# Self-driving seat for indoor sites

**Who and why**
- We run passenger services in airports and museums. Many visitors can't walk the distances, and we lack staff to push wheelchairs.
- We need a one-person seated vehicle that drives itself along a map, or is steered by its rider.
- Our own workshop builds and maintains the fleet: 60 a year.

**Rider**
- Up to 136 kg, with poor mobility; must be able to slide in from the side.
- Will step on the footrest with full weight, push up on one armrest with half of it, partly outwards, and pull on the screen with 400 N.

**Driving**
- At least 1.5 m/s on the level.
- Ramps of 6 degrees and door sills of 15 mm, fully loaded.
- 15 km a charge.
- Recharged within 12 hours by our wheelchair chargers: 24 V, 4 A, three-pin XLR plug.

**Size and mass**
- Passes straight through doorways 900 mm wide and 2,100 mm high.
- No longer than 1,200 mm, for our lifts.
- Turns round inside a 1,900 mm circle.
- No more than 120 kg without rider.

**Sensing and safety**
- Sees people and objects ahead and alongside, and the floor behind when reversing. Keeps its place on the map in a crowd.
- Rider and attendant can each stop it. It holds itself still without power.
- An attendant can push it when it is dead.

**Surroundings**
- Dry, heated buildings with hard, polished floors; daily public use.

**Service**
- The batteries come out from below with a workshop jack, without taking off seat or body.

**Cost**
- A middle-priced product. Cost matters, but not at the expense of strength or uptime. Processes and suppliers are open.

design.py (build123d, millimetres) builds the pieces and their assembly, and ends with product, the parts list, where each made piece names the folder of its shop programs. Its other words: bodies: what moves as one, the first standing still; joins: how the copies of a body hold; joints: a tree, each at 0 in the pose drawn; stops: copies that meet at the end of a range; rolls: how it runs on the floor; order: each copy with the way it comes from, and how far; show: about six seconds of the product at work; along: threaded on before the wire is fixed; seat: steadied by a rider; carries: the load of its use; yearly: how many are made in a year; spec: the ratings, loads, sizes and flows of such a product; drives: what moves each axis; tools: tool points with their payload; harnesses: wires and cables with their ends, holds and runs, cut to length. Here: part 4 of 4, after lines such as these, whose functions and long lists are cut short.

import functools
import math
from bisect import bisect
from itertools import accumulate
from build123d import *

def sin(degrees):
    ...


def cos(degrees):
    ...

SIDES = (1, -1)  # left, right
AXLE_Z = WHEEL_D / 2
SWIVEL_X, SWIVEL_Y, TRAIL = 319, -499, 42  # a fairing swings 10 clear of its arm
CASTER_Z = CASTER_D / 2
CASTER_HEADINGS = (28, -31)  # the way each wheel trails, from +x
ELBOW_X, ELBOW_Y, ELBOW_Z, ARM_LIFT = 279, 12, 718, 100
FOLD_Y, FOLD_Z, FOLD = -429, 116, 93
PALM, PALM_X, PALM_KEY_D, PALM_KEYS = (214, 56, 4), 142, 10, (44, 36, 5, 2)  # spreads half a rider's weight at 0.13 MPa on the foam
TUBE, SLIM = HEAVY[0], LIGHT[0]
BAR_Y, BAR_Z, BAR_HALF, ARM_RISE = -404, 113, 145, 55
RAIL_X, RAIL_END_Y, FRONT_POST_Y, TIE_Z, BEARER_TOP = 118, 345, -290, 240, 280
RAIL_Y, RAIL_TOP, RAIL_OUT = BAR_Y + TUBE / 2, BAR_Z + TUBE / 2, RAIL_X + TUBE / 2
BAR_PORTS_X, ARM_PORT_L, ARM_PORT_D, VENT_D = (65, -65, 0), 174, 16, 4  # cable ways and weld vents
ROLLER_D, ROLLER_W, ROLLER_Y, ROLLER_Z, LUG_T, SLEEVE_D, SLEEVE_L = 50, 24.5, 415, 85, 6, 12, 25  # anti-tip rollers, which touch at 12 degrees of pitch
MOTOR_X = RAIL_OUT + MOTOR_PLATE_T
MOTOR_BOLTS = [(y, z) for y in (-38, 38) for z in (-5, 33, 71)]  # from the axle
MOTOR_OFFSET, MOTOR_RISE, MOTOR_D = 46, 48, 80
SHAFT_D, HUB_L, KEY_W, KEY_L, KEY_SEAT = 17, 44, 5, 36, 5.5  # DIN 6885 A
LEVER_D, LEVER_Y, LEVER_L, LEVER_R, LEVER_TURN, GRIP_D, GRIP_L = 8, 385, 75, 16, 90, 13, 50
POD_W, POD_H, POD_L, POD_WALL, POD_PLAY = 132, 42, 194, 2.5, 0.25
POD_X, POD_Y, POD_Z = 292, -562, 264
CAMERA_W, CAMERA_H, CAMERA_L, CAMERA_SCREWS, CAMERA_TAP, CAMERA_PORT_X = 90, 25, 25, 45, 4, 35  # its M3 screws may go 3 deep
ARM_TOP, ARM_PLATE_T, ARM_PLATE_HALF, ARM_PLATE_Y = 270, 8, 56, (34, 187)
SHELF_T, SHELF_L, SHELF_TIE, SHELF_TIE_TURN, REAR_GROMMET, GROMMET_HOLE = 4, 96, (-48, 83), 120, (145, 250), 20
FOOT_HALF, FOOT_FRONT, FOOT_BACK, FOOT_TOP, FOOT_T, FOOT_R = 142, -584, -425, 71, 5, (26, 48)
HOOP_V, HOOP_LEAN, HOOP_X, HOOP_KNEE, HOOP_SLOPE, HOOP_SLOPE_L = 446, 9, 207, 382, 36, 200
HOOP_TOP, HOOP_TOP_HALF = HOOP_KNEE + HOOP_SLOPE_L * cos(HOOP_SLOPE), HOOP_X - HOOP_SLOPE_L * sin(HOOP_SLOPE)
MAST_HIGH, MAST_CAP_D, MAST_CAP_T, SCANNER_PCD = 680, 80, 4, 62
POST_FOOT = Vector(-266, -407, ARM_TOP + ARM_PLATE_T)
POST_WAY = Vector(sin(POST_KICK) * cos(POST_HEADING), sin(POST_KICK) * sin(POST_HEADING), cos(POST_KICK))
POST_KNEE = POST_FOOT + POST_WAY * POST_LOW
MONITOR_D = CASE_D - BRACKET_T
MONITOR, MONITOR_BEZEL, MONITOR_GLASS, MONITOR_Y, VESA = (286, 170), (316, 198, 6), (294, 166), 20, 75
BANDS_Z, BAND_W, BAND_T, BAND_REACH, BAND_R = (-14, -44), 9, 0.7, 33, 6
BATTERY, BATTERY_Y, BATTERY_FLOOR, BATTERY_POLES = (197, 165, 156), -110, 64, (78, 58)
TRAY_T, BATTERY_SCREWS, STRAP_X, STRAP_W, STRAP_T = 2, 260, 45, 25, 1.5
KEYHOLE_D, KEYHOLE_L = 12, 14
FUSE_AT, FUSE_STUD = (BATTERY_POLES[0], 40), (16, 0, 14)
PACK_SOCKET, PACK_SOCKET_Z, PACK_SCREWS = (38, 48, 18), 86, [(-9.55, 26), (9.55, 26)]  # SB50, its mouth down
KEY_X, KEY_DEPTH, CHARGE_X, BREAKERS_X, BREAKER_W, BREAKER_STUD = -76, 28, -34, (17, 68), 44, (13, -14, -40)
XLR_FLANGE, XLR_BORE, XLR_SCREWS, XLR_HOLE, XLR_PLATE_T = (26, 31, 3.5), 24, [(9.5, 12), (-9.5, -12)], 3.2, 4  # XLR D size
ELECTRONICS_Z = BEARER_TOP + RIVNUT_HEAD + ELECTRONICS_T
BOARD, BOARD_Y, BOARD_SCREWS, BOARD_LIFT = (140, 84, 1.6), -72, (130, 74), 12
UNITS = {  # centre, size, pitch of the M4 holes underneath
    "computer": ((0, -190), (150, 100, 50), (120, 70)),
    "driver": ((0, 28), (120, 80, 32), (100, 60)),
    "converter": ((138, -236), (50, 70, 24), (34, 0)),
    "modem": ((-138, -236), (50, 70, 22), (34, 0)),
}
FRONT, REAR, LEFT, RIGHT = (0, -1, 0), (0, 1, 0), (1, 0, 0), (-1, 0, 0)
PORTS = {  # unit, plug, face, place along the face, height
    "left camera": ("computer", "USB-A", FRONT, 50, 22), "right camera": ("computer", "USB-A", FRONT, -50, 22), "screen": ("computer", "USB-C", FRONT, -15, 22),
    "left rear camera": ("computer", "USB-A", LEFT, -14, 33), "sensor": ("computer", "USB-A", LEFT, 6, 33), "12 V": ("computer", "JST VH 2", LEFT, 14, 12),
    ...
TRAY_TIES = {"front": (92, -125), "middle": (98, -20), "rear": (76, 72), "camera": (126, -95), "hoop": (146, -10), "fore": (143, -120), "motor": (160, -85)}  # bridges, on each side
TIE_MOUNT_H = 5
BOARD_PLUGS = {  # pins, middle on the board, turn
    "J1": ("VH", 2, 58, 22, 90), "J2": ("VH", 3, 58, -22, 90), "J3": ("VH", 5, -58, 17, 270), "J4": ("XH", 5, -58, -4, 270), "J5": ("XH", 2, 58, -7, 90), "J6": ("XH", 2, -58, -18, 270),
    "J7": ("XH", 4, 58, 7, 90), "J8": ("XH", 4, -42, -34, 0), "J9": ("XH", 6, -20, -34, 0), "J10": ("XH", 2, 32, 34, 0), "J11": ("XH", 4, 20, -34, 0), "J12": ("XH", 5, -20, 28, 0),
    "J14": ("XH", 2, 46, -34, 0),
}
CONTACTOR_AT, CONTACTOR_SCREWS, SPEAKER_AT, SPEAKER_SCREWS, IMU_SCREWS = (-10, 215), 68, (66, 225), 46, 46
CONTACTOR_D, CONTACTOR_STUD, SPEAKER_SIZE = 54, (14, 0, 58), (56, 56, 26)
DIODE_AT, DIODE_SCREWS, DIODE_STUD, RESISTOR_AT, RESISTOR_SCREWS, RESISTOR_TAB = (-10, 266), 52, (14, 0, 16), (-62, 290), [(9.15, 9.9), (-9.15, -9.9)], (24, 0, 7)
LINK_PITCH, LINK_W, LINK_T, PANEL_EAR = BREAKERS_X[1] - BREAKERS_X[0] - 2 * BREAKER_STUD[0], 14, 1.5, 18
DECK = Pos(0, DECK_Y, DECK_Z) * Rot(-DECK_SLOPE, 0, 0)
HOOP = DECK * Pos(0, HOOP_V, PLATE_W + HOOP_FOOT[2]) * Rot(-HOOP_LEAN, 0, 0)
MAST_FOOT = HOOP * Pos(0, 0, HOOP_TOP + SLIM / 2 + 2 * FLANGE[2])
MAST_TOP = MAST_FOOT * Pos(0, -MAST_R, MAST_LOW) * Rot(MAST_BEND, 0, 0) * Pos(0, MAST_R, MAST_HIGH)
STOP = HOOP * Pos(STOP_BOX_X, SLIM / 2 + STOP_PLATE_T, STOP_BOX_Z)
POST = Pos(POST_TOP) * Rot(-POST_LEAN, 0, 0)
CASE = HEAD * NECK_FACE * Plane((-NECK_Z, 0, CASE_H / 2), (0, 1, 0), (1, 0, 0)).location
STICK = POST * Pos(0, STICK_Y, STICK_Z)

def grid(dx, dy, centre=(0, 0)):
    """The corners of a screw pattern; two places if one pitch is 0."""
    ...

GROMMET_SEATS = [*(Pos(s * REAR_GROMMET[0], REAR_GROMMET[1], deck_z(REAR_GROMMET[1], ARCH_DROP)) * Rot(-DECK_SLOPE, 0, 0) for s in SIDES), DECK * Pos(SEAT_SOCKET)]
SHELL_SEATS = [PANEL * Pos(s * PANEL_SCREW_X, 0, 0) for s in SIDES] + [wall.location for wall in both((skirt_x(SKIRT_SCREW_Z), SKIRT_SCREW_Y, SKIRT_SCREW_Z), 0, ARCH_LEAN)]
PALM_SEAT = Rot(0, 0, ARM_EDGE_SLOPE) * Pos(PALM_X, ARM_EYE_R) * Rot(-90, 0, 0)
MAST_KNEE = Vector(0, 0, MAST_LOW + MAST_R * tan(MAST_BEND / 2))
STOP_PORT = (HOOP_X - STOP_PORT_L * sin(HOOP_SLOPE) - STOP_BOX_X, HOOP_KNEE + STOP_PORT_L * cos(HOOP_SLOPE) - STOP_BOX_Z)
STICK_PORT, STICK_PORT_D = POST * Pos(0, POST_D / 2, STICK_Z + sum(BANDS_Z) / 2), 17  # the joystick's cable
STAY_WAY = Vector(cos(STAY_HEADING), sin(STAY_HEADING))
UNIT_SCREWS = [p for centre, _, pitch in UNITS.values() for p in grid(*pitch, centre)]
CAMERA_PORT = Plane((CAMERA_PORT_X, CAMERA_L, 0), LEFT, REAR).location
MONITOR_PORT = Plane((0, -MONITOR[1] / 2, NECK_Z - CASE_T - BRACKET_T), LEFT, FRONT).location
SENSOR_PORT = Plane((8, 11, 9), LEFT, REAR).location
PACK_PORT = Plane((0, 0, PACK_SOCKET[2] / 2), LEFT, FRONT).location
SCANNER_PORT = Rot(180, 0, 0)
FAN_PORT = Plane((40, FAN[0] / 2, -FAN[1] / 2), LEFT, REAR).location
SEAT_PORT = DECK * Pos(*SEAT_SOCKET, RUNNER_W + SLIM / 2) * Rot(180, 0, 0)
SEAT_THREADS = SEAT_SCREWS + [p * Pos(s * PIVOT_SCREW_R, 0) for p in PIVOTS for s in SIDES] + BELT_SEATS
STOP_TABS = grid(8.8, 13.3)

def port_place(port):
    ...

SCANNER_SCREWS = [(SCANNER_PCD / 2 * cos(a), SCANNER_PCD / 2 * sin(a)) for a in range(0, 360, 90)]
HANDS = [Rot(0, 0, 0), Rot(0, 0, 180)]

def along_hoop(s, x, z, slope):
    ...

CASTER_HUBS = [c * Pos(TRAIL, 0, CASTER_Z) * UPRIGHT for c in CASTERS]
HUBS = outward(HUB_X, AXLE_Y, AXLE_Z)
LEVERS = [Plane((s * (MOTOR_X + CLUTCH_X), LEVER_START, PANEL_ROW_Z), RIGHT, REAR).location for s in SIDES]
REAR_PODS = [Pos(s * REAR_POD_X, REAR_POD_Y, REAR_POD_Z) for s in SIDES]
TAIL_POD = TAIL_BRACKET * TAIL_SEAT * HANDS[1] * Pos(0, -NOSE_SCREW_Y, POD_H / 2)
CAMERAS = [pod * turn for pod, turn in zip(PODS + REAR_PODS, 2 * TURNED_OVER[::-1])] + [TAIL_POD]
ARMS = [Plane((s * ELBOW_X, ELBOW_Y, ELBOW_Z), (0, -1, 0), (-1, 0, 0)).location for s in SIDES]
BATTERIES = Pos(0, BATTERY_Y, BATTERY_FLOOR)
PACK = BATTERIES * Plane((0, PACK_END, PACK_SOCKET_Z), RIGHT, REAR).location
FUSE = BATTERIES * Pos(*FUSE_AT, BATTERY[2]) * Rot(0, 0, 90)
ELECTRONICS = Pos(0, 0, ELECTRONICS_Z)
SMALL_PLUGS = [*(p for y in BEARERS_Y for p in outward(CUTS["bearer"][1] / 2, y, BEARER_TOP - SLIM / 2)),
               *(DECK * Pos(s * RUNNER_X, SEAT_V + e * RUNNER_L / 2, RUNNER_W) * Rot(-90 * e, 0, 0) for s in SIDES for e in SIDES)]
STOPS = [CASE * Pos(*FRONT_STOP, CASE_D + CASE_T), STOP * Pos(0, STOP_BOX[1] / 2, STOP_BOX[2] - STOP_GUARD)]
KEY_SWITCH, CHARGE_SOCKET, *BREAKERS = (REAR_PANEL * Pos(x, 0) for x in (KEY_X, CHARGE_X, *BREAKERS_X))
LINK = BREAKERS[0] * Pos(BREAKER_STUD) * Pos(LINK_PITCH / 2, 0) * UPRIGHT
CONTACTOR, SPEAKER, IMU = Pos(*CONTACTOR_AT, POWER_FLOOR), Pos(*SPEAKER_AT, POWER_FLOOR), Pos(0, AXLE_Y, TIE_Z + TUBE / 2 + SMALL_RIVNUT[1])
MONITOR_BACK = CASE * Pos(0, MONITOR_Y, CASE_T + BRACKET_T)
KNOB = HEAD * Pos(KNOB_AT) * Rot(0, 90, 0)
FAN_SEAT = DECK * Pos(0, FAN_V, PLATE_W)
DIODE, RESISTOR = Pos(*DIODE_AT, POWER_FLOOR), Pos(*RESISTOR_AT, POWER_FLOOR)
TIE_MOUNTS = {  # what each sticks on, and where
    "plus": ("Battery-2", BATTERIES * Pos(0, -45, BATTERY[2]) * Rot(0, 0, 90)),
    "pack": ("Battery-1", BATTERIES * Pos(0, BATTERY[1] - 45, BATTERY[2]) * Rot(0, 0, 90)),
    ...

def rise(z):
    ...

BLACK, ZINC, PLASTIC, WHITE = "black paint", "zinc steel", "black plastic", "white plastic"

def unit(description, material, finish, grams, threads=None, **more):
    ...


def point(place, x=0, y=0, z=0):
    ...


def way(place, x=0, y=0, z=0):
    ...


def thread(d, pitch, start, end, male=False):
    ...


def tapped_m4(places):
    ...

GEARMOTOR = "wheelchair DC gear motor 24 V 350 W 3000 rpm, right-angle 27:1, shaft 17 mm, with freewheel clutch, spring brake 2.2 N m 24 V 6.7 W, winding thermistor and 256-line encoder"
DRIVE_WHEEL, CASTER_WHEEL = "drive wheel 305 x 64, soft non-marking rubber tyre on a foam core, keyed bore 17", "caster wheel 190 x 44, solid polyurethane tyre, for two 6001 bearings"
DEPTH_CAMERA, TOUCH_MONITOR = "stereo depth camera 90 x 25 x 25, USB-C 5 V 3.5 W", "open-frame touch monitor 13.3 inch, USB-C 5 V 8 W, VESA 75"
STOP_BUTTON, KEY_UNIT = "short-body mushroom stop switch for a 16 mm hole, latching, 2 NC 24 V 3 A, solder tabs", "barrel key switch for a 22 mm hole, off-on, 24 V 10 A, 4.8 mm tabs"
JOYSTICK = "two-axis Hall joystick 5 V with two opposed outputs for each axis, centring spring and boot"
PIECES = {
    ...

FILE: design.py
    "Ball knob": unit("ball knob DIN 319, 40 mm, M8 insert, white", "plastic", WHITE, 45, [thread(8, 1.25, (0, 0, 0), (0, 0, 17))]),
    "Band clamp": unit("worm-drive hose clip 50-70 x 9, black", "stainless steel", "blackened steel", 20, flexible=True),
    "Battery strap": unit("webbing strap 25 mm with cam buckle", "polyester webbing", "black fabric", 60, flexible=True),
    "Left gearmotor": unit(GEARMOTOR, "aluminium", "dark grey paint", 6200, [thread(8, 1.25, (0, y, z), (18, y, z)) for y, z in MOTOR_BOLTS]),
    "Right gearmotor": unit(GEARMOTOR, "aluminium", "dark grey paint", 6200, [thread(8, 1.25, (0, y, z), (-18, y, z)) for y, z in MOTOR_BOLTS]),
    "Output shaft": unit(GEARMOTOR, "alloy steel 42CrMo4", "bright steel", 270, [thread(12, 1.75, (0, 0, HUB_L - 1), (0, 0, HUB_L + 19), True)]),
    "Clutch spindle": unit(GEARMOTOR, "steel C45", "bright steel", 35),
    "Lever pin": unit("spring pin ISO 8752 3 x 14", "spring steel", "blackened steel", 0.5),
    "Lever grip": unit("dipped vinyl grip for 8 mm rod, 50 long, red", "soft PVC rubber", "red plastic", 6),
    "Drive rim": unit(DRIVE_WHEEL, "aluminium", "aluminium", 1150),
    "Drive tyre": unit(DRIVE_WHEEL, "rubber", "black rubber", 1350),
    "Caster hub": unit(CASTER_WHEEL, "PA6-GF30", PLASTIC, 260),
    "Caster tyre": unit(CASTER_WHEEL, "polyurethane", "black rubber", 400),
    "Seat": unit("vinyl bucket seat on a steel pan, with seat switch and M8 mounts for runners, armrests and belt", "steel", "#141416 plastic", 8000,
                 [thread(8, 1.25, point(p), point(p, z=-20)) for p in SEAT_THREADS]),
    "Belt retractor": unit("lap belt retractor with webbing and tongue", "steel", PLASTIC, 620),
    "Belt buckle": unit("lap belt buckle on a steel stalk", "steel", PLASTIC, 220),
    "Camera": unit(DEPTH_CAMERA, "aluminium", "aluminium", 66, [thread(3, 0.5, (s * CAMERA_SCREWS / 2, CAMERA_L, 0), (s * CAMERA_SCREWS / 2, CAMERA_L - CAMERA_TAP, 0)) for s in SIDES]),
    "Camera glass": unit(DEPTH_CAMERA, "PC", PLASTIC, 6),
    "Monitor": unit(TOUCH_MONITOR, "aluminium", "aluminium", 1000, tapped_m4(grid(VESA, VESA))),
    "Monitor tape": unit(TOUCH_MONITOR, "foam", "black rubber", 1),
    "Monitor glass": unit(TOUCH_MONITOR, "glass", "#dcdff0 plastic", 180),
    "Scanner": unit("360 degree laser scanner, Ethernet with PoE, 6 W", "aluminium", PLASTIC, 320, tapped_m4(SCANNER_SCREWS)),
    "Battery": unit("sealed lead-acid battery 12 V 45 Ah, 197 x 165 x 170, M6 terminals", "ABS", "dark grey plastic", 13600),
    "Pack socket": unit("two-pole battery connector SB50, 50 A, with crimped leads", "PC", "red plastic", 30),
    "Battery fuse": unit("bolt-down fuse 50 A 32 V, ISO 8820-5, in a holder with M6 studs", "PA6", PLASTIC, 35),
    "Computer": unit("fanless embedded computer 12 V 60 W, with USB, PoE Ethernet, serial port and speaker output", "aluminium", "aluminium", 1100, tapped_m4(grid(*UNITS["computer"][2]))),
    "Motor driver": unit("two-channel DC motor driver 24 V 2 x 50 A, with timed current limit, encoder, thermistor and enable inputs, serial", "aluminium", BLACK, 420, tapped_m4(grid(*UNITS["driver"][2]))),
    "Converter": unit("DC-DC converter 24 V to 12 V 10 A", "aluminium", "aluminium", 160, tapped_m4(grid(*UNITS["converter"][2]))),
    "Modem": unit("LTE and Wi-Fi modem with built-in aerials, USB 5 V 3 W", "ABS", "grey plastic", 80, tapped_m4(grid(*UNITS["modem"][2]))),
    "Inertial sensor": unit("nine-axis inertial sensor, USB 5 V 0.5 W", "aluminium", "orange paint", 25),
    "Contactor": unit("sealed DC contactor 100 A, coil 24 V 4 W, M6 studs", "PA6", PLASTIC, 260, tapped_m4(grid(CONTACTOR_SCREWS, 0))),
    "Speaker": unit("enclosed loudspeaker 56 x 56, 8 ohm 3 W", "ABS", PLASTIC, 90, tapped_m4(grid(SPEAKER_SCREWS, SPEAKER_SCREWS))),
    "Return diode": unit("power diode module 60 A 200 V, isolated base, M6 studs", "PA6", PLASTIC, 60, tapped_m4(grid(DIODE_SCREWS, 0))),
    "Precharge resistor": unit("aluminium-housed wirewound resistor 22 ohm 25 W", "aluminium", "brass", 14),
    "Fan": unit("axial fan 120 x 120 x 25, 24 V 3 W, 110 m3/h in free air", "PA6", PLASTIC, 150),
    **{name: unit(f"thermal circuit breaker {rating}, panel mount, push to reset", "PA6", PLASTIC, 70,
                  [thread(12, 1, (0, 0, -TRAY_T), (0, 0, 9), True), thread(6, 1, *((s * BREAKER_STUD[0], BREAKER_STUD[1] - up, BREAKER_STUD[2]) for up in (0, 10)), True)])
       for name, rating, s in (("Drive breaker", "40 A 32 V DC with auxiliary contact", 1), ("Control breaker", "8 A 32 V DC", -1))},
    "Breaker nut": unit("thin bushing nut M12 x 1, 15 across flats", "brass", "chrome", 2, [thread(12, 1, (0, 0, 0), (0, 0, -3))]),
    "Charge socket": unit("XLR panel socket, 3 pins, D size, 16 A", "zinc", PLASTIC, 25),
    "Socket plate": unit("fixing plate for a D size socket, two M3 threads", "zinc", PLASTIC, 8, [thread(3, 0.5, (*p, 0), (*p, -XLR_PLATE_T)) for p in XLR_SCREWS]),
    "Key switch": unit(KEY_UNIT, "PA6", PLASTIC, 24, [thread(22, 1.5, (0, 0, -2), (0, 0, -16), True)]),
    "Key switch nut": unit(KEY_UNIT, "PA6", "grey plastic", 2.5, [thread(22, 1.5, (0, 0, -2), (0, 0, -6.8))]),
    "Key": unit(KEY_UNIT, "zinc alloy", "chrome", 24),
    "Stop body": unit(STOP_BUTTON, "PA6", PLASTIC, 5, [thread(16, 1, (0, 0, -9.5), (0, 0, -0.5), True)]),
    "Stop head": unit(STOP_BUTTON, "PA6", "red plastic", 6),
    "Stop nut": unit(STOP_BUTTON, "PA6", "grey plastic", 1.5, [thread(16, 1, (0, 0, -6), (0, 0, -2))]),
    "Stop contacts": unit(STOP_BUTTON, "PA6", "grey plastic", 5),
    "Joystick base": unit(JOYSTICK, "PA6", "black rubber", 70),
    "Joystick lever": unit(JOYSTICK, "PA6", PLASTIC, 15),
}

# ---------------------------------------------------------------- links and joints

HAND_NAMES = {1: "left", 2: "right"}
RISING_ARMS = {1: "Rising arm-1", 2: "Right rising arm-1"}


def some(name, first, last=None):
    """Copies 1 to first, or first to last."""
    return [f"{name}-{k}" for k in (range(first, last + 1) if last else range(1, first + 1))]


def side(k, *names):
    return [f"{name}-{k}" for name in names]


def pairs(k, *names):
    return [f"{name}-{i}" for name in names for i in (2 * k - 1, 2 * k)]


def hinge(name, on, at, axis, **more):
    return {"name": name, "type": "hinge", "on": on, "moves": name, "at": list(at), "axis": list(axis), **more}


BODIES = {"frame": ["Crossbar-1"], "footplate": side(1, "Footplate", "Left rim", "Right rim", "Foot hinge", "Fold bolt", "Fold nut"),
          "joystick": ["Joystick lever-1"], "front stop": ["Stop head-1"], "rear stop": ["Stop head-2"], "key": ["Key-1"]}
JOINTS, END_STOPS, DRIVES = [], [], []
for (k, hand), s in zip(HAND_NAMES.items(), SIDES):
    BODIES[f"{hand} wheel"] = side(k, "Output shaft", "Wheel key", "Drive rim", "Drive tyre", "Wheel washer", "Wheel nut")
    BODIES[f"{hand} swivel"] = (side(k, "Fork crown", "Fork collar", "Stem", "Stem spacer", "Stem washer", "Stem nut", "Caster axle", "Hub spacer", "Near fairing", "Far fairing")
                                + pairs(k, "Fork cheek", "Swivel bearing inner", "Wheel bearing inner", "Side spacer", "Fairing bush", "Axle screw"))
    BODIES[f"{hand} caster"] = side(k, "Caster hub", "Caster tyre") + pairs(k, "Wheel bearing outer")
    BODIES[f"{hand} armrest"] = side(k, "Arm bar", "Palm plate", "Arm pad", "Arm plug")
    BODIES[f"{hand} roller"] = side(k, "Roller")
    BODIES[f"{hand} freewheel"] = side(k, "Clutch spindle", "Freewheel lever", "Lever pin", "Lever grip")
    JOINTS += [hinge(f"{hand} wheel", "frame", point(HUBS[k - 1]), (1, 0, 0)),
               hinge(f"{hand} swivel", "frame", (s * SWIVEL_X, SWIVEL_Y, POD_Z), (0, 0, 1)),
               hinge(f"{hand} caster", f"{hand} swivel", point(CASTER_HUBS[k - 1]), way(CASTER_HUBS[k - 1], z=1)),
               hinge(f"{hand} armrest", "frame", point(ARMS[k - 1]), (-1, 0, 0), range=[0, ARM_LIFT], holds_by=side(k, "Arm friction disc", "Arm bar")),
               hinge(f"{hand} freewheel", "frame", point(LEVERS[k - 1]), (0, s, 0), range=[0, LEVER_TURN], holds_by=[f"{hand.title()} gearmotor-1", f"Clutch spindle-{k}"]),
               hinge(f"{hand} roller", "frame", (s * (RAIL_OUT + LUG_T + ROLLER_W / 2), ROLLER_Y, ROLLER_Z), (1, 0, 0))]
    END_STOPS += [{"joint": f"{hand} armrest", "at": at, "between": side(k, "Arm bar", "Arm stop pin")} for at in (0, ARM_LIFT)]
    # 350 W at 3000 rpm is 1.11 N m; x 27 x 0.8 = 24 N m at 19.5 A, and 55 N m at the driver's limit of 45 A; 111 rpm.
    # With its rider it asks 23 N m up a ramp of 6 degrees and 33 speeding up there; parked on 11 degrees, 35 of the brake's 59.
    DRIVES.append({"joint": f"{hand} wheel", "by": [f"{hand.title()} gearmotor-1", f"Output shaft-{k}"], "rated": 24, "peak": 55, "speed": 666, "brake": True})
# The fold nut draws the hinge onto its fibre washers with 2.5 kN, through three nested springs: 5 N m or more, against 0.9 of the folded plate.
# The joystick is centred by its own spring, and the stop buttons and the key latch inside their units.
JOINTS += [hinge("footplate", "frame", (0, FOLD_Y, FOLD_Z), (-1, 0, 0), range=[0, FOLD], holds_by=["Fold friction washer-1", "Foot hinge-1"]),
           {**hinge("joystick", "frame", point(STICK, z=8), way(STICK, z=1)), "type": "ball", "range": [-20, 20],  # a gimbal, which tilts and leans but doesn't turn
            "holds_by": ["Joystick base-1", "Joystick lever-1"]},
           *({**hinge(name, "frame", point(p), way(p, z=-1), range=[0, 4], holds_by=side(k, "Stop body", "Stop head")), "type": "slide"}
             for k, name, p in zip((1, 2), ("front stop", "rear stop"), STOPS)),
           hinge("key", "frame", point(KEY_SWITCH), way(KEY_SWITCH, z=1), range=[-90, 0], holds_by=["Key switch-1", "Key-1"])]
END_STOPS += [{"joint": "footplate", "at": at, "between": ["Foot hinge-1", "Crossbar-1"]} for at in (0, FOLD)]


def joined(how, first, *others):
    return [[first, other, how] for other in others]


# Welds are MIG fillets; the mitres and the post's joint are butt welds, ground flush. The beads are not drawn
JOINS = [
    *joined("weld", "Crossbar-1", "Knuckle-1", *RISING_ARMS.values(), *some("Rail", 2)),
    *joined("weld", "Post foot-1", "Caster plate-2", "Screen post-1", "Post gusset-1"), *joined("weld", "Post gusset-1", "Caster plate-2", "Screen post-1"),
    *joined("weld", "Head plate-1", "Screen post-1", *some("Neck pillar", 2)),
    *joined("weld", "Footplate-1", "Foot hinge-1", "Left rim-1", "Right rim-1"), *joined("weld", "Foot hinge-1", "Left rim-1", "Right rim-1"),
    *joined("weld", "Top bar-1", "Left shoulder-1", "Right shoulder-1", "Mast pad-1", "Tail bracket-1"), *joined("weld", "Left shoulder-1", "Stop plate-1"),
    *joined("weld", "Mast-1", "Mast flange-1", "Mast cap-1"),
    # Rivet nuts are pulled to a collar behind the wall, and drawn without it
    *([nut, tube, "crimp"] for nut, tube in zip(some("Rivet nut", 16), [t for t in ("Rail-2", "Rail-1", "Rail-1", "Rail-2", *some("Bearer", 2), *some("Seat runner", 2)) for _ in SIDES])),
    ["Screen neck-1", "Knob insert-1", "press"],  # knurled, and melted in with a hot tip
    *([f"Tie mount-{k}", host, "glue"] for k, (host, _) in enumerate(TIE_MOUNTS.values(), 1)),
    *([plug, tube, "press"] for plug, tube in zip(some("Small tube plug", 8), [t for t in some("Bearer", 2) + some("Seat runner", 2) for _ in SIDES])),
    *([grommet, "Shell-1", "snap"] for grommet in some("Grommet", 3)),
    *([grommet, "Crossbar-1", "snap"] for grommet in some("Tube grommet", 3)),
    *([f"Small tube grommet-{k}", arm, "snap"] for k, arm in RISING_ARMS.items()),
    *joined("crimp", "Cross member-2", *some("Small rivet nut", 2)),
    ["Battery fuse-1", "Battery-1", "glue"],  # foam tape, as under the tie mounts
]
for k, hand in HAND_NAMES.items():
    Hand = hand.title()
    JOINS += [
        *joined("weld", f"Caster plate-{k}", RISING_ARMS[k], *side(k, "Arm gusset", "Caster socket")), *joined("weld", RISING_ARMS[k], f"Arm gusset-{k}"),
        *joined("weld", f"Rail-{k}", "Cross member-1", "Panel tab-1", *side(k, "Front post", "Rear post", "Motor plate", "Roller lug", "Outrigger")),
        *joined("weld", f"Rear post-{k}", "Cross member-2", "Bearer-2", f"Motor plate-{k}"), *joined("weld", f"Front post-{k}", "Bearer-1"),
        *joined("weld", f"Seat beam-{k}", *side(k, "Front post", "Rear post"), *some("Deck boss", 4 * k - 3, 4 * k)),
        *joined("weld", f"{Hand} upright-1", "Hoop foot-1", f"{Hand} shoulder-1", f"Pod shelf-{k}"),
        *joined("weld", f"Fork crown-{k}", *side(k, "Stem", "Fork collar"), *pairs(k, "Fork cheek")),
        *joined("press", f"Caster socket-{k}", *pairs(k, "Swivel bearing outer")), *joined("press", f"Caster hub-{k}", *pairs(k, "Wheel bearing outer")),
        [f"Tube plug-{k}", f"Rail-{k}", "press"], [f"Stem cap-{k}", f"{Hand} pod-1", "snap"], [*side(k, "Arm stop pin", "Arm pivot"), "press"], [*side(k, "Arm plug", "Arm pad"), "press"],
        *joined("press", *side(k, "Lever pin", "Clutch spindle", "Freewheel lever")), [*side(k, "Lever grip", "Freewheel lever"), "press"],
        [*side(k, "Near fairing", "Far fairing"), "glue"], [*side(k, "Arm bar", "Palm plate"), "weld"], *joined("overmould", *side(k, "Arm pad", "Arm bar", "Palm plate")),
        *joined("clamp", f"Band clamp-{k}", "Screen post-1", "Joystick block-1"),
        *joined("tie", f"Battery strap-{k}", "Battery tray-1", *some("Battery", 2)),  # drawn tight by its cam buckle
    ]

# ---------------------------------------------------------------- order of assembly

ABOVE, BELOW, AHEAD, BEHIND = [0, 0, 1], [0, 0, -1], list(FRONT), list(REAR)
OFF_DECK, UP_HOOP = way(DECK, z=1), way(HOOP, z=1)


def put(copies, source=None, travel=40, **more):
    return {"put": [copies] if isinstance(copies, str) else copies, **({"from": source, "travel": travel} if source else {}), **more}


def group(name, *steps):
    return {"group": name, "steps": list(steps)}


def per_side(steps):
    return [step for (k, hand), s in zip(HAND_NAMES.items(), SIDES) for step in steps(k, hand.title(), s)]


def front_corner(k, hand, s):
    return [put(RISING_ARMS[k], [s, 0, 1]), put(f"Arm gusset-{k}", [s, 0, 0]),
            group(f"caster plate {k}", put(f"Caster plate-{k}"), put(f"Caster socket-{k}", ABOVE)), put(f"@caster plate {k}", ABOVE)]


def rail_fittings(k, hand, s):
    return [put(side(k, "Motor plate", "Roller lug", "Outrigger"), [s, 0, 0])]


def drive(k, hand, s):
    out = [s, 0, 0]
    return [put([f"{hand} gearmotor-1", *side(k, "Output shaft", "Clutch spindle")], out), put(some("Motor screw", 6 * k - 5, 6 * k), [-s, 0, 0], 130), put(f"Wheel key-{k}", [0, s, 0], 15),
            put(side(k, "Drive rim", "Drive tyre"), out, 90), put(f"Wheel washer-{k}", out), put(f"Wheel nut-{k}", out),
            *(put(copy, out, 50) for copy in side(k, "Roller sleeve", "Roller", "Roller washer", "Roller screw")), put(f"Roller nut-{k}", [-s, 0, 0])]


def bearing(name, k):
    return side(k, f"{name} bearing outer", f"{name} bearing inner")


def camera(k):
    return group(f"camera {k}", put(f"Camera nose-{k}"), put(side(k, "Camera", "Camera glass"), way(CAMERAS[k - 1], y=-1)), put(pairs(k, "Camera screw"), way(CAMERAS[k - 1], y=1)))


def caster_and_pod(k, hand, s):
    near, far, a, b = way(CASTER_HUBS[k - 1], z=1), way(CASTER_HUBS[k - 1], z=-1), 2 * k - 1, 2 * k
    return [put(bearing("Swivel", a), BELOW), put(f"Stem spacer-{k}", ABOVE), put(bearing("Swivel", b), ABOVE),
            put(f"{hand} pod-1", AHEAD, 190), put(f"Pod cap-{k}", BEHIND, 20), put(f"Pod cap screw-{k}", BELOW, 20),
            camera(k), put(f"@camera {k}", AHEAD), put(pairs(k, "Nose screw"), BELOW),
            group(f"caster wheel {k}", put(side(k, "Caster hub", "Caster tyre")), put(bearing("Wheel", a), near), put(f"Hub spacer-{k}", far), put(bearing("Wheel", b), far)),
            group(f"caster {k}", put(f"Fork crown-{k}"), put(pairs(k, "Fork cheek"), BELOW), put(f"Stem-{k}", ABOVE), put(f"Fork collar-{k}", ABOVE, 100),
                  put(f"@caster wheel {k}", BELOW, 130), put(pairs(k, "Side spacer"), BELOW, 110),
                  put(f"Caster axle-{k}", near, 80), put(f"Near fairing-{k}", near, 60), put(f"Far fairing-{k}", far, 60),
                  put(f"Fairing bush-{a}", near), put(f"Axle screw-{a}", near), put(f"Fairing bush-{b}", far), put(f"Axle screw-{b}", far)),
            put(f"@caster {k}", BELOW, 100), put(f"Stem washer-{k}", ABOVE), put(f"Stem nut-{k}", ABOVE), put(f"Stem cap-{k}", ABOVE)]


def stop_button(k):
    front, back = way(STOPS[k - 1], z=1), way(STOPS[k - 1], z=-1)
    return [put(side(k, "Stop body", "Stop head"), front), put(f"Stop nut-{k}", back, 12), put(f"Stop contacts-{k}", back, 10)]


def rear_pod(k, housing, place):
    return [camera(k + 2), group(f"rear pod {k}", put(housing), put(f"@camera {k + 2}", way(place, y=-1))),
            put(f"@rear pod {k}", way(place, y=1) if k < 3 else way(place, z=1), 80), put(pairs(k, "Rear pod screw"), way(place, z=-1), 25)]


def armrest(k, hand, s):
    out = [s, 0, 0]
    return [put(f"Arm pivot-{k}", out), put(pairs(k, "Pivot screw"), out, 70), put(f"Arm stop pin-{k}", out), put(f"Arm friction disc-{k}", out),
            group(f"armrest {k}", put(f"Arm bar-{k}"), put(f"Palm plate-{k}", ABOVE), put(f"Arm pad-{k}", ABOVE, 100)), put(f"@armrest {k}", out, 80),
            *(put(copy, out, 50) for copy in pairs(k, "Arm spring") + side(k, "Arm washer", "Arm nut", "Arm plug")),
            put("Belt retractor-1" if s > 0 else "Belt buckle-1", out), put(f"Belt screw-{k}", out)]


STICK_ON = [put(f"Tie mount-{k}", way(place, z=1)) for k, (_, place) in enumerate(TIE_MOUNTS.values(), 1)]
PLUG_IN = [put(f"Small tube plug-{k}", way(place, z=1), 20) for k, place in enumerate(SMALL_PLUGS, 1)]
ORDER = [
    # chassis, welded in its jig; the deck bosses' threads are chased afterwards
    put("Crossbar-1"), put("Knuckle-1", AHEAD), *per_side(front_corner),
    put("Post foot-1", ABOVE), put("Screen post-1", list(POST_WAY)), put("Post gusset-1", list(STAY_WAY)), put("Head plate-1", way(POST, z=1)), put(some("Neck pillar", 2), way(CASE, y=1)),
    put(some("Rail", 2), BEHIND), put("Cross member-1", ABOVE), put(["Panel tab-1", *some("Front post", 2), *some("Rear post", 2)], ABOVE),
    put(["Cross member-2", "Bearer-1"], BEHIND), put("Bearer-2", AHEAD), *per_side(rail_fittings), put(some("Seat beam", 2), ABOVE), put(some("Deck boss", 8), OFF_DECK),
    # after coating
    put(some("Rivet nut", 4), BELOW), put(some("Rivet nut", 5, 12) + some("Small rivet nut", 2), ABOVE), put(some("Tube plug", 2), BEHIND), *PLUG_IN[:4], *STICK_ON[2:-1],
    # the leads are drawn in on a cord, USB-C plug first, which passes the bare holes aslant and so turns inside the tube; the slit grommets then close round them
    put(some("Tube grommet", 2), BEHIND, 15), put(some("Small tube grommet", 2), AHEAD, 15),
    # running gear
    *per_side(drive),
    group("footplate", put("Footplate-1"), put("Foot hinge-1", ABOVE), put(["Left rim-1", "Right rim-1"], ABOVE)),
    put("@footplate", AHEAD, 80), put(some("Fold friction washer", 2), ABOVE), put("Fold washer-1", list(LEFT)), put("Fold bolt-1", list(LEFT), 105),
    *(put(copy, list(RIGHT)) for copy in ("Fold washer-2", *some("Fold spring", 3), "Fold nut-1")),
    *per_side(caster_and_pod),
    # electronics
    group("power tray", put("Power tray-1"), put(["Contactor-1", "Speaker-1", "Return diode-1", "Precharge resistor-1"], ABOVE), put(some("Power screw", 8), BELOW),
          put(some("Resistor screw", 2), ABOVE), put(some("Resistor nut", 2), BELOW),
          put("Charge socket-1", BEHIND), put("Socket plate-1", AHEAD, 25), put(some("Socket screw", 2), BEHIND),
          put(["Drive breaker-1", "Control breaker-1"], AHEAD, 22), put(some("Breaker nut", 2), BEHIND), put("Breaker link-1", ABOVE), put(some("Link nut", 2), ABOVE),
          put(["Key switch-1", "Key-1"], BEHIND), put("Key switch nut-1", AHEAD, 40)),
    put("@power tray", ABOVE, 120), put(some("Tray screw", 5, 8), ABOVE), put("Inertial sensor-1", ABOVE), put(some("Sensor screw", 2), ABOVE),
    put(some("Freewheel lever", 2), BEHIND, 180), put(some("Lever pin", 2), ABOVE, 20), put(some("Lever grip", 2), ABOVE, 60),
    group("electronics", put("Electronics tray-1"), put(["Computer-1", "Motor driver-1", "Converter-1", "Modem-1", *some("Board standoff", 4)], ABOVE),
          put(some("Unit screw", len(UNIT_SCREWS)) + some("Standoff screw", 4), BELOW), put("Interface board-1", ABOVE), put(some("Board screw", 4), ABOVE)),
    put("@electronics", path=[[0, 0, 32], [500, 0, 0]]), put(some("Tray screw", 9, 12), ABOVE),
    # screen and joystick
    group("neck", put("Screen neck-1"), *(put(name, way(KNOB, z=1)) for name in side(1, "Knob insert", "Knob stem", "Ball knob"))),
    put("@neck", way(CASE, y=1), 60), put("Screen case-1", way(CASE, y=1)), put("Tube grommet-3", BEHIND, 15),
    put(some("Screen bracket", 2), way(CASE, z=1), 50), put(some("Bracket screw", 4), way(CASE, y=1)),
    STICK_ON[-1], put(some("Case standoff", 2), way(CASE, z=1), 50), put(some("Case screw", 2), way(CASE, z=-1)),
    # the monitor goes into the face first, and is plugged in from behind before both close the case
    group("screen face", put("Screen face-1"), *stop_button(1), put(["Monitor-1", "Monitor tape-1", "Monitor glass-1"], way(CASE, z=1), 60)),
    put("@screen face", way(CASE, z=1), 50), put(some("Face screw", 2), way(CASE, z=1)), put(some("Monitor screw", 4), way(CASE, z=-1)),
    put("Joystick block-1", way(POST, y=1)), put(some("Band clamp", 2), in_place="threaded"),
    put(["Joystick base-1", "Joystick lever-1"], way(POST, z=1), 40), put(some("Joystick screw", 4), way(POST, z=1), 20),
    # body
    group("shell", put("Shell-1"), put(some("Grommet", 3), OFF_DECK, 15)), put("@shell", ABOVE, 400),
    *(put(f"{name}-{k}", way(seat, z=1), 20) for k, seat in enumerate(SHELL_SEATS, 1) for name in ("Shell washer", "Shell screw")),
    # rear frame and mast
    group("rear frame", put("Hoop foot-1"), put(["Left upright-1", "Right upright-1"], UP_HOOP), put(["Left shoulder-1", "Right shoulder-1"], UP_HOOP), put("Top bar-1", UP_HOOP),
          put("Mast pad-1", UP_HOOP), put(["Stop plate-1", "Tail bracket-1"], way(HOOP, y=1)), put(some("Pod shelf", 2), BEHIND),
          *rear_pod(1, "Left rear pod-1", REAR_PODS[0]), *rear_pod(2, "Right rear pod-1", REAR_PODS[1])),  # the pods go on after welding and coating
    put("@rear frame", OFF_DECK), put(some("Hoop screw", 4), OFF_DECK), *rear_pod(3, "Right rear pod-2", TAIL_POD),
    group("stop box", put("Stop box-1"), *stop_button(2)), put("@stop box", way(HOOP, y=1)), put(some("Stop box screw", 2), way(HOOP, y=1), 60),
    group("mast", put("Mast flange-1"), put("Mast-1", UP_HOOP), put("Mast cap-1", ABOVE)), put("@mast", UP_HOOP), put(some("Mast screw", 4), UP_HOOP, 20),
    put("Scanner-1", ABOVE), *(put(f"Scanner screw-{k}", path=[[0, 0, -20], [4 * x, 4 * y, 0]]) for k, (x, y) in enumerate(SCANNER_SCREWS, 1)),
    # seat
    group("seat plate", put("Seat plate-1"), put("Fan-1", way(DECK, z=-1)), put(some("Fan screw", 4), OFF_DECK), put(some("Fan nut", 4), way(DECK, z=-1))),
    put("@seat plate", OFF_DECK, 50), put(some("Seat plate screw", 4), OFF_DECK),
    group("seat", put("Seat-1"), put(some("Seat runner", 2), way(DECK, z=-1)), put(some("Rivet nut", 13, 14), [1, 0, 0]), put(some("Rivet nut", 15, 16), [-1, 0, 0]),
          put(some("Seat screw", 4), way(DECK, z=-1), 50), *PLUG_IN[4:]),
    put("@seat", OFF_DECK, 50), put(some("Runner screw", 2), [1, 0, 0], 25), put(some("Runner screw", 3, 4), [-1, 0, 0], 25), *per_side(armrest),
    # battery pack, with the rails on stands; its screws are tightened once it hangs on them
    group("battery pack", put("Battery tray-1"), put("Pack socket-1", BEHIND), put(some("Pack screw", 2), AHEAD), put(some("Pack nut", 2), BEHIND),
          put("Battery-1", ABOVE), put("Battery-2", ABOVE), put(some("Battery strap", 2), in_place="tied"), *STICK_ON[:2], put("Battery fuse-1", ABOVE)),
    put(some("Tray screw", 4), BELOW), put("@battery pack", path=[[0, KEYHOLE_L, 0], [0, 0, -200]]),
]


# ---------------------------------------------------------------- wiring
# Rails
#   battery pack: two 12 V 45 Ah blocks with a 50 A fuse between them, and an SB50 plug; 16 mm2 (56 A) up to the breakers; 810 Wh to use at 40 Wh/km give 20 km
#   24 V drive: 40 A breaker, contactor, motor driver; 10 mm2; 37 A up the ramp, 90 A for seconds. It is filled through the precharge resistor before the contactor closes;
#     the return diode takes braking current back to the battery past an open contactor or breaker
#   24 V control: 8 A breaker, interface board, key switch; 1 mm2; feeds the converter (4.4 A) and, behind a 2 A fuse, logic, fan, precharge, contactor coil and brakes
#   12 V: converter, 10 A, for the computer (7.9 A). 5 V: the board's regulator for processor and joystick; USB for five cameras, monitor, modem and inertial sensor; PoE for the scanner
# Loads
#   motors 2 x 18.5 A up the ramp: driver, 6 mm2 leads (30 A); it allows each 45 A for 10 s, then 20 A, and cuts a hot winding. Encoders and thermistors: driver, 5 wires each
#   brakes 2 x 0.28 A: board J5, J6. Contactor coil 0.17 A and precharge: board J4. Fan 0.13 A: board J14
#   stop buttons (J8, J7) and the drive breaker's auxiliary contact (J4): in series with coil, brakes and the driver's enable; the buttons' second contacts tell the processor
#   joystick J9, seat switch J10, charge socket with drive inhibit J3; isolated serial lines J11 to the computer and J12 to the driver

UPWARD = (0, 0, 1)
UNIT_COPIES = {"computer": "Computer-1", "driver": "Motor driver-1", "converter": "Converter-1", "modem": "Modem-1"}


def plug(copy, by, mouth, **more):
    return {"on": copy, "by": by, "at": point(mouth), "out": way(mouth, z=1), "row": way(mouth, x=1), **more}


def port(name, **more):
    owner, by = PORTS[name][:2]
    return plug(UNIT_COPIES[owner], by, ELECTRONICS * Pos(UNITS[owner][0]) * port_place(name), **more)


def camera_plug(k):
    return plug(f"Camera-{k}", "USB-C", CAMERAS[k - 1] * CAMERA_PORT)


def header(ref, **more):
    return {"board": "Interface board-1", "ref": ref, "keyed": "marked sleeve and lead length", **more}


def end(copy, by, at, out, row=LEFT, **more):
    return {"on": copy, "by": by, "at": list(at), "out": list(out), "row": list(row), **more}


def lug(copy, place, stud, s, out):
    return end(copy, "ring M6", point(place, s * stud[0], *stud[1:]), out, UPWARD)


def link_lug(s):
    return lug("Breaker link-1", LINK, (LINK_PITCH / 2, 0, LINK_T), s, FRONT)


def resistor_tab(s, out):
    return end("Precharge resistor-1", "solder", point(RESISTOR, s * RESISTOR_TAB[0], *RESISTOR_TAB[1:]), out, REAR)


def pole(k, s, out):
    return lug(f"Battery-{k}", BATTERIES * HANDS[k - 1] * Pos(0, BATTERY[1] / 2), (*BATTERY_POLES, BATTERY[2] + 4), s, out)


def tie(copy, at, along):
    return {"tie": copy, "at": list(at), "along": list(along)}


def mount_tie(name, d):
    place = TIE_MOUNTS[name][1]
    return tie(f"Tie mount-{list(TIE_MOUNTS).index(name) + 1}", point(place, z=TIE_MOUNT_H + d / 2), way(place, x=1))


def tray_tie(name, s, d):
    x, y = TRAY_TIES[name]
    return tie("Electronics tray-1", (s * x, y, ELECTRONICS_Z + d / 2), REAR)


def harness(name, after, ends, runs, holds=None, **conductors):
    return {"name": name, "after": after, "ends": ends, "holds": holds or {}, "runs": runs, **conductors}


def wires(a, b, size, amps, **colours):
    """Pin for pin; the nets in their order, each with its colour."""
    return [[net, f"{a}.{pin}", f"{b}.{pin}", f"{size} {colour}", amps] for pin, (net, colour) in enumerate(colours.items(), 1)]


def usb(a, b, amps):
    return {"kind": "USB cable", "d": 4, "from": a, "to": b, "amps": amps}


def down_arm(s, port_x, ahead=0):
    """Inside a rising arm, ahead of its middle where two cables share it; then through the crossbar, and out at the back."""
    return [*([s * (BAR_HALF + run * cos(ARM_RISE)), BAR_Y - ahead, BAR_Z + run * sin(ARM_RISE)] for run in (140, 80, 20)), [s * (BAR_HALF - 20), BAR_Y, BAR_Z],
            [port_x + s * 25, BAR_Y - 5, BAR_Z], [port_x, RAIL_Y, BAR_Z], [port_x - s * 2, RAIL_Y + 30, BAR_Z + 3]]


def down_hoop(s):
    """Inside the rear frame from its knee, through the deck and on to the tray."""
    return [point(HOOP, s * (HOOP_X - 15), 0, HOOP_KNEE + 20), *(point(HOOP, s * HOOP_X, 0, z) for z in (HOOP_KNEE - 25, 250, 140, 30, -15)), [s * 190, 100, 352], [s * 160, 45, 328], [s * 147, 14, 296]]


def stop_wires(button, board, nets):
    return wires(button, board, "0.25 mm2", 0.8, **dict(zip(nets, ("red", "orange", "blue", "white"))))


def stop_tabs(k, out):
    place = STOPS[k - 1]
    return end(f"Stop contacts-{k}", "solder", point(place, z=-34), way(place, *out), way(place, y=1), pins={str(pin): point(place, x, y, -34) for pin, (x, y) in enumerate(STOP_TABS, 1)})


def side_harnesses(k, hand, s):
    low, x, top, motor = hand.lower(), s * (MOTOR_X + MOTOR_OFFSET), AXLE_Z + MOTOR_RISE, f"{hand} gearmotor-1"
    clamps = {str(pin): port(f"{low} M{sign}")["at"] for pin, sign in enumerate("+-", 1)}
    return [
        harness(f"{hand} motor", "Tray screw-12", {"motor": end(motor, "lead", (x, 47, top + MOTOR_D / 2), UPWARD, REAR, pitch=6),
                                                   "driver": {**port(f"{low} M+"), "at": [sum(v) / 2 for v in zip(*clamps.values())], "pins": clamps}},
                [{"via": ["motor", 180, [s * 182, 47, 285], [s * 150, 47, 308], [s * 95, 47, 306], "driver"], "cover": "twisted"}],
                wires=wires("motor", "driver", "6 mm2", 20, **{f"M{k}A": "red", f"M{k}B": "black"})),
        harness(f"{hand} brake and encoder", "Tray screw-12",
                {"brake": end(motor, "lead", (x, -112, top + 38), UPWARD, REAR), "encoder": end(motor, "lead", (x, -148, top + 28), UPWARD, REAR),
                 "board": header(f"J{4 + k}"), "driver": port(f"{low} encoder")},
                [["brake", 95, [s * 182, -114, 280], [s * 166, -108, 292], "tie"], {"via": ["encoder", 125, [s * 182, -142, 280], [s * 165, -118, 293], "tie"], "cover": "twisted"},
                 ["tie", 160, [s * 150, -60, 302], [s * 110, -68, 326], [s * 68, BOARD_Y + BOARD_PLUGS[f"J{4 + k}"][3], 328], "board"],
                 {"via": ["tie", 175, [s * 155, -45, 300], [s * 118, 8, 305], "driver"], "cover": "twisted"}], {"tie": tray_tie("motor", s, 5)},
                wires=[*wires("board", "brake", "0.25 mm2", 0.28, VSAFE="red", **{f"BRAKE_{hand[0]}": "black"}),
                       *wires("driver", "encoder", "0.14 mm2", 0.05, **{f"ENC{k}_{net}": colour for net, colour in (("5V", "red"), ("0V", "black"), ("A", "yellow"), ("B", "green"), ("HEAT", "white"))})]),
        harness(f"{hand} camera", "Tube plug-2", {"camera": camera_plug(k), "computer": port(f"{low} camera", after="Tray screw-12")},
                [["camera", 530, [s * 255, -480, 261], [s * 246, -425, 257], *down_arm(s, BAR_PORTS_X[k - 1], 7), [s * 90, -310, 150], "tie",
                  160, [s * 92, -300, 255], [s * 75, -307, 290], [s * 54, -290, 305], "computer"]],
                {"tie": tie(f"Front post-{k}", (s * (RAIL_X - TUBE / 2 - 2.3), FRONT_POST_Y - 5, 200), UPWARD)}, cables=[usb("camera", "computer", 0.7)]),
    ]


def shelf_tie(k, s):
    return tie(f"Pod shelf-{k}", point(REAR_PODS[k - 1], s * SHELF_TIE[0], SHELF_TIE[1], 2.3 - POD_H / 2), (s * cos(SHELF_TIE_TURN), sin(SHELF_TIE_TURN), 0))


def hoop_tie(copy, place, along):
    """On the back of a tube of the rear frame's right half."""
    return tie(copy, point(place, along, -SLIM / 2 - 2.3), way(place, x=1))

def under_arch(k, s):
    return [point(GROMMET_SEATS[k - 1]), [s * 145, 232, 298], [s * 144, 120, 294], [s * 129, 30, 289]]


RIGHT_UPRIGHT, RIGHT_SHOULDER = along_hoop(-1, HOOP_X, 0, 0), along_hoop(-1, HOOP_X, HOOP_KNEE, HOOP_SLOPE)
CONVERTER_LEADS = [(UNITS["converter"][0][0] + x, UNITS["converter"][0][1] + UNITS["converter"][1][1] / 2, ELECTRONICS_Z + 11) for x in (13, -13)]

HARNESSES = [
    harness("Fuse feed", "Battery fuse-1", {"plus": pole(1, 1, FRONT), "fuse": lug("Battery fuse-1", FUSE, FUSE_STUD, 1, REAR)}, [["plus", 63, "fuse"]],
            wires=wires("plus", "fuse", "16 mm2", 42, MID="blue")),
    harness("Battery link", "Battery fuse-1", {"fuse": lug("Battery fuse-1", FUSE, FUSE_STUD, -1, FRONT), "minus": pole(2, -1, REAR)}, [["fuse", 145, "minus"]],
            wires=wires("fuse", "minus", "16 mm2", 42, LINK="blue")),
    harness("Battery leads", "Battery fuse-1",
            {"plus": pole(2, 1, LEFT), "minus": pole(1, -1, FRONT), "socket": end("Pack socket-1", "lead", point(PACK, 0, PACK_SOCKET[1], PACK_SOCKET[2] / 2), UPWARD, pitch=16)},
            [["plus", 135, [-28, -240, 228], [-2, -200, 228], "front", 170, "tie"], ["minus", 170, [-74, -22, 229], [-40, -46, 231], [-6, -22, 231], "tie"], ["tie", 80, [0, 54, 230], "socket"]],
            {"front": mount_tie("plus", 7.6), "tie": mount_tie("pack", 12.6)}, wires=[["BAT", "plus.1", "socket.2", "16 mm2 red", 42], ["GND", "minus.1", "socket.1", "16 mm2 black", 42]]),
    harness("Supply", "Tray screw-8", {"plug": plug("Pack socket-1", "SB50", PACK * PACK_PORT, row=list(LEFT), after="@battery pack"), "driver": port("B-", after="Tray screw-12"), "link": link_lug(-1)},
            [{"via": ["plug", 130, [0, 98, 88], [0, 126, 115], "fork"], "cover": "ties"}, ["fork", 200, [18, 140, 190], [30, 200, 205], "link"],
             ["fork", 112, [-36, 138, 192], "tie", 120, [-45, 136, 285], [-44, 110, 302], "driver"]], {"fork": {"at": [0, 128, 145], "along": list(UPWARD)}, "tie": mount_tie("B-", 7.6)},
            wires=[["BAT", "plug.2", "link.1", "16 mm2 red", 42], ["GND", "plug.1", "driver.1", "16 mm2 black", 42]]),
    harness("Diode anode", "Link nut-2", {"contactor": lug("Contactor-1", CONTACTOR, CONTACTOR_STUD, -1, RIGHT), "diode": lug("Return diode-1", DIODE, DIODE_STUD, -1, RIGHT)},
            [["contactor", 98, [-60, 240, 170], "diode"]], wires=wires("contactor", "diode", "10 mm2", 20, DRIVE="red")),
    harness("Diode cathode", "Link nut-2", {"diode": lug("Return diode-1", DIODE, DIODE_STUD, 1, (cos(50), -sin(50), 0)), "link": link_lug(1)},
            [["diode", 128, [28, 238, 157], [42, 229, 177], [53, 248, 196], "link"]], wires=wires("diode", "link", "16 mm2", 20, BAT="red")),
    harness("Precharge link", "Link nut-2", {"resistor": resistor_tab(1, LEFT), "diode": lug("Return diode-1", DIODE, DIODE_STUD, -1, REAR)},
            [["resistor", 27, "diode"]], wires=wires("resistor", "diode", "1.5 mm2", 1.1, DRIVE="red")),
    harness("Contactor feed", "Tray screw-8", {"breaker": lug("Drive breaker-1", BREAKERS[0], BREAKER_STUD, -1, FRONT), "contactor": lug("Contactor-1", CONTACTOR, CONTACTOR_STUD, 1, REAR)},
            [["breaker", 63, "contactor"]], wires=wires("breaker", "contactor", "10 mm2", 37, FUSED="red")),
    harness("Driver plus", "Tray screw-12", {"contactor": lug("Contactor-1", CONTACTOR, CONTACTOR_STUD, -1, FRONT), "driver": port("B+")},
            [["contactor", 100, [-23, 160, 198], "tie", 125, [-23, 138, 285], [-24, 110, 302], "driver"]], {"tie": mount_tie("B+", 6.4)},
            wires=wires("contactor", "driver", "10 mm2", 37, DRIVE="red")),
    harness("Left loom", "Tray screw-12",
            {"breaker": lug("Control breaker-1", BREAKERS[1], BREAKER_STUD, 1, FRONT), "ground": port("ground"), "board": header("J1"), "sound": port("sound"), "computer": port("sensor"),
             "speaker": end("Speaker-1", "lead", point(SPEAKER, 0, -SPEAKER_SIZE[1] / 2, 18), FRONT), "sensor": plug("Inertial sensor-1", "USB-C", IMU * SENSOR_PORT)},
            [["breaker", 185, [81, 200, 195], [77, 148, 208], "bar"], ["speaker", 125, [70, 160, 165], "bar"], ["bar", 110, [76, 130, 276], [74, 100, 292], "rear"],
             ["ground", 85, [50, 98, 302], [68, 100, 297], "rear"], ["sensor", 185, [18, 176, 272], [48, 174, 290], [68, 125, 298], "rear"], ["rear", 100, [88, 25, 290], "middle"],
             ["middle", 110, [94, -46, 302], [80, -52, 330], [62, -50, 332], "board"], ["middle", 110, "front"], ["front", 45, [94, -146, 294], "sound"],
             ["front", 120, [108, -150, 298], [128, -162, 320], [120, -182, 320], "computer"]],
            {"bar": mount_tie("left", 4.4), **{name: tray_tie(name, 1, 7) for name in ("rear", "middle", "front")}},
            wires=[["VBAT", "breaker.1", "board.1", "1 mm2 red", 5.3], ["GND", "ground.1", "board.2", "1 mm2 black", 5.3], *wires("sound", "speaker", "0.25 mm2", 0.6, SPK_A="white", SPK_B="grey")],
            cables=[usb("sensor", "computer", 0.1)]),
    harness("Right loom", "Tray screw-12",
            {"panel": header("J3"), "board": header("J4"), "coil": end("Contactor-1", "lead", point(CONTACTOR, -CONTACTOR_D / 2, 0, 25), RIGHT, REAR),
             "key": end("Key switch-1", "spade 4.8", point(KEY_SWITCH, z=-KEY_DEPTH - 7), FRONT, pitch=10), "charge": end("Charge socket-1", "solder", point(CHARGE_SOCKET, z=-24), FRONT, pitch=5),
             "resistor": resistor_tab(-1, UPWARD), "contact": end("Drive breaker-1", "lead", point(BREAKERS[0], -BREAKER_W / 2, 8, -44), RIGHT, REAR)},
            [["panel", 110, [-64, -55, 334], [-84, -54, 330], [-96, -44, 300], "middle"], ["board", 110, [-66, -76, 324], [-92, -62, 304], "middle"],
             ["middle", 100, [-88, 25, 290], "rear", 110, [-74, 100, 293], [-76, 131, 277], "bar", 125, [-75, 150, 205], "fork"], ["bar", 155, [-74, 150, 185], [-62, 205, 158], "coil"],
             ["fork", 70, "key"], ["fork", 110, [-48, 280, 182], "charge"], ["fork", 90, "resistor"], ["fork", 125, [-56, 280, 170], "contact"]],
            {"bar": mount_tie("right", 7), "fork": {"at": [-82, 225, 184], "along": list(REAR)}, **{name: tray_tie(name, -1, 7) for name in ("rear", "middle")}},
            wires=[["VBAT", "panel.1", "charge.1", "1 mm2 red", 4], ["GND", "panel.2", "charge.2", "1 mm2 black", 4], ["INHIBIT", "panel.3", "charge.3", "0.5 mm2 white", 0.01],
                   ["VBAT", "panel.4", "key.1", "1 mm2 red", 5.3], ["+24V", "panel.5", "key.2", "1 mm2 orange", 5.3], *wires("board", "coil", "0.25 mm2", 0.17, VSAFE="red", COIL="black"),
                   ["PRECHARGE", "board.3", "resistor.1", "0.25 mm2 violet", 0.1], ["HELD", "board.4", "contact.1", "0.25 mm2 orange", 0.8], ["VSAFE", "board.5", "contact.2", "0.25 mm2 red", 0.8]]),
    harness("Converter input", "Tray screw-12", {"board": header("J2"), "converter": end("Converter-1", "lead", CONVERTER_LEADS[0], REAR)},
            [["board", 140, [66, -95, 332], [108, -88, 325], [139, -98, 298], "tie", 85, "converter"]], {"tie": tray_tie("fore", 1, 5.2)},
            wires=[["+24V", "board.1", "converter.1", "1 mm2 red", 4.4], ["GND", "board.3", "converter.2", "1 mm2 black", 4.4]]),
    harness("Converter output", "Tray screw-12", {"converter": end("Converter-1", "lead", CONVERTER_LEADS[1], REAR), "computer": port("12 V")},
            [["converter", 65, [116, -180, 296], "computer"]], wires=wires("converter", "computer", "1 mm2", 7.9, V12="yellow", GND="black")),
    harness("Modem", "Tray screw-12", {"modem": port("modem"), "computer": port("network")}, [["modem", 58, [-129, -161, 300], "computer"]], cables=[usb("modem", "computer", 0.6)]),
    harness("Host line", "Tray screw-12", {"board": header("J11"), "computer": port("host")}, [{"via": ["board", 45, [20, -114, 323], "computer"], "cover": "twisted"}],
            wires=wires("board", "computer", "0.14 mm2", 0.01, HOST_5V="red", HOST_0V="black", HOST_TX="yellow", HOST_RX="green")),
    harness("Drive line", "Tray screw-12", {"board": header("J12"), "driver": port("command")}, [{"via": ["board", 50, [-20, -37, 322], "driver"], "cover": "twisted"}],
            wires=wires("board", "driver", "0.14 mm2", 0.01, DRIVE_5V="red", DRIVE_0V="black", DRIVE_TX="yellow", DRIVE_RX="green", ENABLE="white")),
    *per_side(side_harnesses),
    harness("Left rear camera", "Hoop screw-4", {"camera": camera_plug(3), "computer": port("left rear camera")},
            [["camera", 47, "shelf", 545, [186, 276, 420], [154, 262, 380], *under_arch(1, 1), "tie", 145, [130, -140, 310], [126, -192, 320], "computer"]],
            {"shelf": shelf_tie(1, 1), "tie": tray_tie("camera", 1, 4.6)}, cables=[usb("camera", "computer", 0.7)]),
    harness("Right rear and tail cameras", "Hoop screw-4", {"camera": camera_plug(4), "tail": camera_plug(5), "computer": port("right rear camera"), "input": port("tail camera")},
            [["camera", 47, "shelf", 140, [-186, 276, 420], "fork"], ["tail", 110, [-60, 280, 932], "top", 132, "shoulder", 125, "knee", 132, "upright", 260, [-180, 195, 480], "fork"],
             ["fork", 405, *under_arch(2, -1), "tie", 125, [-134, -140, 305], [-130, -172, 320], "computer"], ["tie", 90, [-128, -135, 312], "input"]],
            {"shelf": shelf_tie(2, -1), "top": {**hoop_tie("Right shoulder-1", RIGHT_SHOULDER, 170), "after": "Rear pod screw-6"}, "shoulder": hoop_tie("Right shoulder-1", RIGHT_SHOULDER, 40),
             "knee": hoop_tie("Right upright-1", RIGHT_UPRIGHT, 300), "upright": hoop_tie("Right upright-1", RIGHT_UPRIGHT, 170),
             "fork": {"at": point(GROMMET_SEATS[1], z=25), "along": OFF_DECK}, "tie": tray_tie("camera", -1, 7.2)}, cables=[usb("camera", "computer", 0.7), usb("tail", "input", 0.7)]),
    harness("Post", "Screen case-1",
            {"monitor": plug("Monitor-1", "USB-C", MONITOR_BACK * MONITOR_PORT), "button": stop_tabs(1, (1, 0, 0)), "stick": end("Joystick base-1", "lead", point(STICK, 0, -15, sum(BANDS_Z) / 2), way(STICK, y=-1)),
             "computer": port("screen"), "stop": header("J8", fitted_in_place=True), "steer": header("J9", fitted_in_place=True)},
            [["monitor", 115, "neck"], ["button", 80, "case"], {"via": ["case", 150, point(CASE, -12, -102, 19), "neck", 190, "post"], "cover": "braid"},
             {"via": ["stick", 160, point(STICK_PORT), point(STICK_PORT, 0, -16, -12), "post"], "cover": "sleeve"},
             {"via": ["post", 920, list(POST_KNEE), list(POST_FOOT + POST_WAY * 30), [-259, BAR_Y, ARM_TOP + 4], *down_arm(-1, BAR_PORTS_X[2]), [-12, -315, 155], "fork"], "cover": "braid"},
             ["fork", 125, [-18, -296, 288], "computer"], {"via": ["fork", 60, "bearer", 205, [-60, -280, 290], [-88, -252, 293], [-92, -205, 289], "front"], "cover": "braid"},
             ["front", 105, [-84, -106, 305], [-66, -108, 326], [-46, -106, 326], "stop"], ["front", 140, [-86, -104, 310], [-62, -114, 334], [-26, -108, 328], "steer"]],
            {"neck": {"at": point(POST, z=-20), "along": way(POST, z=1)}, "post": {"at": point(POST, z=-200), "along": way(POST, z=1)},
             "case": mount_tie("screen", 3.6), "fork": {"at": [-32, -296, 215], "along": list(UPWARD)}, "bearer": mount_tie("post", 5), "front": tray_tie("front", -1, 5)},
            wires=[*stop_wires("button", "stop", ("VCTRL", "LOOP", "GND", "SENSE")),
                   *wires("stick", "steer", "0.14 mm2", 0.02, **{"+5V": "red"}, GND="black", STICK_X1="yellow", STICK_X2="brown", STICK_Y1="green", STICK_Y2="grey")],
            cables=[usb("monitor", "computer", 1.6)]),
    harness("Rear stop", "Hoop screw-4", {"button": stop_tabs(2, (0, 0, -1)), "board": header("J7", fitted_in_place=True)},
            [{"via": ["button", 750, *(point(STOP, STOP_PORT[0], y, STOP_PORT[1]) for y in (10, -6)), *down_hoop(1), "tie"], "cover": "sleeve"},
             ["tie", 160, [138, -38, 304], [105, -58, 336], [66, -65, 330], "board"]], {"tie": tray_tie("hoop", 1, 5)}, wires=stop_wires("button", "board", ("LOOP", "HELD", "SENSE", "STOPPED"))),
    harness("Scanner", "Mast screw-4", {"scanner": plug("Scanner-1", "RJ45", MAST_TOP * rise(MAST_CAP_T) * SCANNER_PORT), "computer": port("scanner", fitted_in_place=True)},
            [{"via": ["scanner", 1825, point(MAST_FOOT, *MAST_KNEE), point(MAST_FOOT, 4), point(HOOP, -2, 0, HOOP_TOP + 8), point(HOOP, -25, 0, HOOP_TOP - 3), point(HOOP, 12 - HOOP_TOP_HALF, 0, HOOP_TOP),
                      point(HOOP, -HOOP_TOP_HALF - 12, 0, HOOP_TOP - 16), *down_hoop(-1), "tie"], "cover": "sleeve"},
             ["tie", 115, "fore", 135, [-144, -160, 300], [-140, -182, 322], [-122, -203, 320], "computer"]],
            {"tie": tray_tie("hoop", -1, 4.4), "fore": tray_tie("fore", -1, 4.4)}, cables=[{"kind": "Cat6", "d": 3.8, "from": "scanner", "to": "computer", "amps": 0.15}]),
    harness("Seat switch", "Hoop screw-4", {"seat": plug("Seat-1", "JST XH 2", SEAT_PORT, after="Runner screw-4"), "board": header("J10")},
            [{"via": ["seat", 115, point(GROMMET_SEATS[2]), [165, -12, 382], "tie"], "cover": "sleeve"}, ["tie", 135, [70, -20, 365], [36, -36, 335], "board"]],
            {"tie": mount_tie("seat", 3.6)}, wires=wires("seat", "board", "0.25 mm2", 0.01, SEAT="white", GND="black")),
    harness("Fan", "Hoop screw-4", {"board": header("J14"), "fan": plug("Fan-1", "JST XH 2", FAN_SEAT * FAN_PORT)}, [{"via": ["board", 175, [50, -75, 370], "fan"], "cover": "twisted"}],
            wires=wires("board", "fan", "0.25 mm2", 0.13, VCTRL="red", GND="black")),
]

# ---------------------------------------------------------------- the product

START, TRIP, RIDER_KG = 100, 1000, 136
RIDER_N = round(RIDER_KG * 9.81)
SITTING = [0, -130, 530]


def rolled(distance):
    return {"roll": distance, **{f"{hand} caster": math.degrees(distance / CASTER_Z) for hand in HAND_NAMES.values()}}


product = {
    "name": "Self-driving seat",
    "yearly": 60,
    "pieces": PIECES,
    "bodies": BODIES,
    "joins": JOINS,
    "joints": JOINTS,
    "stops": END_STOPS,
    "drives": DRIVES,
    "rolls": {"along": [0, -1, 0], "wheels": [["left wheel", "Drive tyre-1"], ["right wheel", "Drive tyre-2"]]},
    "tools": [{"on": "Seat-1", "at": SITTING, "payload_kg": RIDER_KG}],
    "carries": [{"on": ["Seat-1"], "newtons": RIDER_N}],
    "seat": "Seat-1",
    "harnesses": HARNESSES,
    "order": ORDER,
    "show": [
        {"move": {"left armrest": ARM_LIFT, "right armrest": ARM_LIFT, "footplate": 80}, "seconds": 1},
        {"move": {"left armrest": 0, "right armrest": 0, "footplate": 0}, "seconds": 1},
        {"move": {"joystick.tilt": 15, "left swivel": 90 - CASTER_HEADINGS[0], "right swivel": 90 - CASTER_HEADINGS[1], **rolled(START)}, "seconds": 1},
        {"move": rolled(TRIP), "seconds": 2.5},
        {"move": {"joystick.tilt": 0, "front stop": 4}, "seconds": 0.5},
    ],
    "spec": {
        "grams": 111000,
        "volts": 24,
        "loads": [{"on": "Footplate-1", "newtons": RIDER_N, "way": BELOW, "at": [0, -500, FOOT_TOP]},  # stepping in
                  {"on": "Palm plate-1", "newtons": RIDER_N / 2, "way": [sin(30), 0, -cos(30)], "at": point(ARMS[0] * PALM_SEAT, 60, 0, PALM[2])},  # getting up
                  {"on": "Monitor-1", "newtons": 400, "way": way(CASE, z=1), "at": point(MONITOR_BACK, 0, MONITOR_BEZEL[1] / 2, MONITOR_D)}],  # holding on
    },
}
